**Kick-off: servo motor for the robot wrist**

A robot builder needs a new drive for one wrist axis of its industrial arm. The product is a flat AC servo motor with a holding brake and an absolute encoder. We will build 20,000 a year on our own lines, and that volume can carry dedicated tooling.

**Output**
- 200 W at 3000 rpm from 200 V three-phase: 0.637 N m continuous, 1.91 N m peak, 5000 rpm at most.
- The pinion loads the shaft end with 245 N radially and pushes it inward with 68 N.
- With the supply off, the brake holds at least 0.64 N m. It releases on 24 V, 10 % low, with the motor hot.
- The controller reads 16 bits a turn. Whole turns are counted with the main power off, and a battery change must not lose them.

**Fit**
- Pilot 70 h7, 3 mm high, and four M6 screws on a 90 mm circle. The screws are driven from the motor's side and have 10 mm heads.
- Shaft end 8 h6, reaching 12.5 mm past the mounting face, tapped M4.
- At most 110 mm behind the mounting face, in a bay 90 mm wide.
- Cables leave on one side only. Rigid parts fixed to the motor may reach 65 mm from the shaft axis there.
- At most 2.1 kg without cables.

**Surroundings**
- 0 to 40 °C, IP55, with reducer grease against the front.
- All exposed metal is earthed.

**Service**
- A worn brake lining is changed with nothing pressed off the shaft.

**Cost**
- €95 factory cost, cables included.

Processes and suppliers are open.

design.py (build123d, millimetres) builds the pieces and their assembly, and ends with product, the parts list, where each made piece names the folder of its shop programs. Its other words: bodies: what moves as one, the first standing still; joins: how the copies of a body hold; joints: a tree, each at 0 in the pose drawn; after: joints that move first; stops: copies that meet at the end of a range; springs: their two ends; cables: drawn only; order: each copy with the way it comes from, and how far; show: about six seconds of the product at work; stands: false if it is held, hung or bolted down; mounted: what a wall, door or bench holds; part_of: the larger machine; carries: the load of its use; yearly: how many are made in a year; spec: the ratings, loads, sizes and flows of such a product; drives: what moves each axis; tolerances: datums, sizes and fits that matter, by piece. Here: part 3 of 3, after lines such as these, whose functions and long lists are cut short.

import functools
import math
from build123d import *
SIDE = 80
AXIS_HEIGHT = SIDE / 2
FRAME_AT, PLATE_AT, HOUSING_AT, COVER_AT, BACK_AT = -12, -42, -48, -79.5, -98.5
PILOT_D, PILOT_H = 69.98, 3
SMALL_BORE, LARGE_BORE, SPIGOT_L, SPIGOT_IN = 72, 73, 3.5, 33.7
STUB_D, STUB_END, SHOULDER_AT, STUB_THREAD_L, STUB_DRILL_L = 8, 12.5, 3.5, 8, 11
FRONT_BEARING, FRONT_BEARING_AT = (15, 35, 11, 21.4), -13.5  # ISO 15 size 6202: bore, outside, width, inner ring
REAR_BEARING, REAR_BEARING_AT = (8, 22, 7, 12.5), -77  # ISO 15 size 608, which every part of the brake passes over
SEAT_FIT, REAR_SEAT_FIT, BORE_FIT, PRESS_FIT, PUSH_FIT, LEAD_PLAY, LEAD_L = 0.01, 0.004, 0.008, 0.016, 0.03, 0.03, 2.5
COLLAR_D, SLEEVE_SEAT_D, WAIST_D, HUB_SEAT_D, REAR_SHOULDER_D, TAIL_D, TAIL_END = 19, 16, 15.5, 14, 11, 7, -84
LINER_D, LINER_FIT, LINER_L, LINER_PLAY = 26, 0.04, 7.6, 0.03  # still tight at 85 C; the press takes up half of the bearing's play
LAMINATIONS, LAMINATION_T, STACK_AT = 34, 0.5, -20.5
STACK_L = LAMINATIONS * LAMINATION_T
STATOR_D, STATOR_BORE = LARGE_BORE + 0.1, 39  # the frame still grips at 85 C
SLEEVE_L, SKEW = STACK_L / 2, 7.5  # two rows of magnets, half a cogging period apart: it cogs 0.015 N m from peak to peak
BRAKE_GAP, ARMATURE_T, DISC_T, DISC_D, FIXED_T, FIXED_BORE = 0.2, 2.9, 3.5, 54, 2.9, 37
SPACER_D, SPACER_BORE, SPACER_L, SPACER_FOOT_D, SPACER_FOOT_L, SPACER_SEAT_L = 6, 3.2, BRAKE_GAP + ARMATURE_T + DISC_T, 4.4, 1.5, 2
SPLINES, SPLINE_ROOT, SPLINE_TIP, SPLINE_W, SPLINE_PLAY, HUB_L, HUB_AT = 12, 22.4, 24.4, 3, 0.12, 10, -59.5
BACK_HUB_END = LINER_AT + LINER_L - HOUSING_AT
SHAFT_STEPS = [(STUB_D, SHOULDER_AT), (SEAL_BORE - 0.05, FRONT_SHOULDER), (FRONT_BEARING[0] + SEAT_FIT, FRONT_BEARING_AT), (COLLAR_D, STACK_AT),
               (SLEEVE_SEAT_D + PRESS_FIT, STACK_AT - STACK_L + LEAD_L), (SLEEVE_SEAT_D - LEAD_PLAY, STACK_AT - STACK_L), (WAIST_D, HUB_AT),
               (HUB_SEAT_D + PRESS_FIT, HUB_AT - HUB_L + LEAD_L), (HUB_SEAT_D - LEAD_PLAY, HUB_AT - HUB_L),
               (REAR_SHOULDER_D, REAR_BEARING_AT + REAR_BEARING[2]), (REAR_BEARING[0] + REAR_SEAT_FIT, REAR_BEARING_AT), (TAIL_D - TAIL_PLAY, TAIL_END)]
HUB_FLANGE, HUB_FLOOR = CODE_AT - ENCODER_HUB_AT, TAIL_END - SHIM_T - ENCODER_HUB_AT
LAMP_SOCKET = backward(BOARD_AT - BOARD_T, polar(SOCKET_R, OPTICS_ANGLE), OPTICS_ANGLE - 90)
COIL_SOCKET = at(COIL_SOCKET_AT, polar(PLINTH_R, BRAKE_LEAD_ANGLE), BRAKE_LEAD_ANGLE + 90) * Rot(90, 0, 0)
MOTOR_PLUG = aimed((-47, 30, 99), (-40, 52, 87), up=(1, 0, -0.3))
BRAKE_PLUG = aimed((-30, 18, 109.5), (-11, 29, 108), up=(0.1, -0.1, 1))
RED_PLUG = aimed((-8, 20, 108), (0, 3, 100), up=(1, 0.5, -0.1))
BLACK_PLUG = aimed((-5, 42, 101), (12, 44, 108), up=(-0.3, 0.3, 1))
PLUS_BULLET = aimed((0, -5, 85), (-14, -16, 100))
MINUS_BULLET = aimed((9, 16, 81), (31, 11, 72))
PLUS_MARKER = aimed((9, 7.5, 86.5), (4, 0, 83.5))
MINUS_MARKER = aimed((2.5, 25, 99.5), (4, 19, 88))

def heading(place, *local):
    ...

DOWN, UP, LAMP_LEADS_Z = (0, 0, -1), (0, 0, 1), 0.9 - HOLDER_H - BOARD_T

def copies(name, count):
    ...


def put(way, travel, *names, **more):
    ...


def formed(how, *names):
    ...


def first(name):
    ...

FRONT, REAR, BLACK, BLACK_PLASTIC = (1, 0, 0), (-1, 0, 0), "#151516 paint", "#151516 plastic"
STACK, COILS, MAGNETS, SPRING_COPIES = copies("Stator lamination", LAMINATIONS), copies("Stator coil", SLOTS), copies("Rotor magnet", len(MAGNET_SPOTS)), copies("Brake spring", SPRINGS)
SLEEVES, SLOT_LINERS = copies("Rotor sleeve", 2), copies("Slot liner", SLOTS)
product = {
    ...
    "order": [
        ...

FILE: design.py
        {"group": "stator", "steps": [
            {"put": [STACK[0]]}, *[put(REAR, 5, name) for name in STACK[1:]],  # in the die
            put(FRONT, 6, "Front insulator"), put(REAR, 6, "Rear insulator"), put(REAR, 26, *SLOT_LINERS), formed("wound", *COILS),
            {"group": "ring", "steps": [first("Connection ring"), put(REAR, 4, "Phase socket")]}, put(REAR, 6, "@ring"), formed("poured", "Stator potting-1"),
            {"group": "shell", "steps": [first("Stator frame"), put((0, -1, 0), 6, "Stator pin")]}, put(FRONT, 36, "@shell")]},
        put(REAR, 76, "@stator"),
        {"group": "plate", "steps": [  # the power cable comes with gland, outlet and gasket on it; its plugs and lug go through the slot first
            first("Middle plate"), put(UP, 8, "Outlet gasket"), put(FRONT, 10, "Earth lug"), put(FRONT, 10, "Earth washer"), put(FRONT, 14, "Earth screw"),
            put(FRONT, 16, "Middle O-ring-1"), put(REAR, 26, "Middle O-ring-2")]},
        put(REAR, 56, "@plate"), put(REAR, 16, "Bonding pin"),
        {"put": ["Phase plug-1"], "path": [[0, 0, 4.2], [-12, 0, 0]]},  # in view, through the web's window
        {"group": "field", "steps": [
            first("Brake field cup"), {"group": "winding", "steps": [first("Brake coil"), put(heading(COIL_SOCKET, 0, 0, 1), 4, "Coil socket")]}, put(REAR, 14, "@winding"), formed("poured", "Brake potting-1")]},
        put(REAR, 36, "@field"),
        {"put": ["Coil plug-1"], "path": [[3.8, 0, 0], list(heading(COIL_SOCKET, 0, 0, 10))]},
        put(REAR, 12, *SPRING_COPIES), put(REAR, 8, *copies("Brake spacer", 3)), put(REAR, 22, "Brake armature"),
        put(REAR, 20, "Friction disc"),  # the armature is pressed home and its coil holds it, so the disc finds the hub's teeth in view and with no force
        put(REAR, 16, "Brake plate"), put(REAR, 30, *copies("Brake screw", 3)),
        {"group": "housing", "steps": [first("Brake housing"), put(FRONT, 32, "Bearing liner"), put(FRONT, 32, "Wave washer")]},
        put(REAR, 40, "@housing"),
        put(REAR, 80, *copies("Tie screw", 4)),
        put(REAR, 8, "End O-ring-2"),
        {"group": "optics", "steps": [first("Optics holder"), put(FRONT, 8, "Encoder lamp"), put(REAR, 6, "Encoder grating")]},  # the grating is set to the collar within 0.01 under a microscope
        put(REAR, 10, "@optics"), put(REAR, 10, *copies("Holder washer", 2)), put(REAR, 14, *copies("Holder screw", 2)),
        {"group": "hub", "steps": [first("Encoder hub"), put(FRONT, 10, "Hub shim"), put(UP, 6, "Key pin")]},  # the shim is picked by a gauge from the grating to the tail's end
        put(REAR, 14, "@hub"), put(REAR, 14, "Hub screw"),
        put(REAR, 6, "Encoder disc"), put(REAR, 5, "Turn magnet"),  # zero marks to the pin; the tracks are centred within 0.003 on the turning shaft, and then the glue is cured
        {"group": "board", "steps": [first("Encoder board"), put(FRONT, 5, "Encoder reader"), put(REAR, 6, "Encoder socket", "Lamp socket")]},
        put(REAR, 6, "@board"), put(REAR, 10, *copies("Board screw", 3)),
        put(heading(LAMP_SOCKET, 0, 1, 0), 4, "Lamp plug"), put(UP, 4, "Encoder plug"),  # phasing: direct current from U to V and W holds the rotor, and the holder is turned until the encoder reads zero
        put(REAR, 20, "Encoder cover"), put(REAR, 24, *copies("Cover screw", 4)),  # the cover slides along the encoder cable, which is clamped after
        put(UP, 6, "Cable bush"), put(UP, 8, "Cable clamp"), put(UP, 14, *copies("Clamp screw", 2)),
        put(UP, 4, "Power outlet"), put(UP, 12, *copies("Outlet screw", 2)), put(UP, 6, "Cable gland"),
        put((0, -1, 0), 5, "Nameplate"),
        *[put(heading(place, 0, 0, 1), 6, name, name + " lock") for place, name in ((RED_PLUG, "Battery plug"), (BLACK_PLUG, "Signal plug"))],
        *[put(heading(place, 0, 0, 1), 6, name) for place, name in ((MOTOR_PLUG, "Motor plug"), (BRAKE_PLUG, "Brake plug"), (PLUS_MARKER, "Marker sleeve-1"), (MINUS_MARKER, "Marker sleeve-2"),
                                                                     (PLUS_BULLET, "Socket cover"), (MINUS_BULLET, "Pin cover"))],
        put(heading(PLUS_BULLET, 0, 0, 1), 25, "Bullet socket"), put(heading(MINUS_BULLET, 0, 0, 1), 25, "Bullet pin"),
    ],
    "show": [{"move": {"brake": BRAKE_GAP}, "seconds": 0.5}, {"move": {"rotor": 720}, "seconds": 2}, {"move": {"rotor": 630}, "seconds": 0.8}, {"move": {"rotor": 0}, "seconds": 2}, {"move": {"brake": 0}, "seconds": 0.5}],
    "tolerances": {
        # what the robot's wrist meets: pilot 70 h7, mounting face, shaft end 8 h6
        "Front bracket": {"features": [{"at": [PILOT_D / 2, 0, PILOT_H / 2], "size": [-0.01, 0.02], "position": 0.04, "ra": 1.6}, {"at": [0, SIDE / 2 - 2, 0], "place": 0.04},
                                       {"at": [(FRONT_BEARING[1] + BORE_FIT) / 2, 0, FRONT_BEARING_AT + FRONT_BEARING[2] / 2], "size": "JS6"}]},  # the bearing's seat, 35 H6
        "Shaft": {"features": [{"at": [STUB_D / 2, 0, STUB_END - 3], "size": "h6", "position": 0.02, "ra": 0.8}, *[{"at": [d / 2, 0, end + 4], "size": "js5"} for d, end in (SHAFT_STEPS[k] for k in (2, 4, 7, 10, 11))]]},
        # press fits
        "Rotor sleeve": {"features": [{"at": [SLEEVE_SEAT_D / 2, 0, SLEEVE_L / 2], "size": "JS5"}]},
        "Brake hub": {"features": [{"at": [HUB_SEAT_D / 2, 0, HUB_L / 2], "size": "JS5"}]},
        "Stator frame": {"features": [{"at": [LARGE_BORE / 2, 0, STACK_AT - FRAME_AT - STACK_L / 2], "size": "H7"}]},
        "Stator lamination": {"features": [{"at": [STATOR_D / 2, 0, LAMINATION_T / 2], "size": [-0.01, 0.08]}]},  # a new die cuts near the low limit, and wears upward
        # what keeps the code disc on its axis
        "Brake housing": {"features": [{"at": [LINER_D / 2, 0, BACK_HUB_END - LINER_L / 2], "size": "JS6"}]},
        "Bearing liner": {"features": [{"at": [d / 2, 0, LINER_L / 2], "size": size} for d, size in ((LINER_D + LINER_FIT, "js5"), (REAR_BEARING[1] + LINER_PLAY, "JS5"))]},
        "Encoder hub": {"features": [{"at": [TAIL_D / 2, 0, HUB_FLOOR / 2], "size": "H6"}]},
        # the three thicknesses that hold the brake's gap within 0.04
        **{name: {"datums": [[r, 0, 0]], "features": [{"at": [r, 0, z], "place": band}]}
           for name, r, z, band in (("Brake spacer", 2.6, SPACER_L, 0.015), ("Brake armature", 20, ARMATURE_T, 0.01), ("Friction disc", 25, DISC_T, 0.015))},
    },
    "carries": [{"on": ["Shaft-1"], "newtons": 245}],
    "spec": {"grams": 1900, "volts": 200, "watts": 200, "ip": 55, "rpm": 3000, "celsius": [0, 40], "ambient": 40, "mates": [["Front bracket-1", "PCD 90"]],
             "loads": [{"on": "Shaft-1", "newtons": 68, "way": REAR, "at": [STUB_END, 0, AXIS_HEIGHT]}, {"joint": "rotor", "newton_metres": 1.91}]},
}
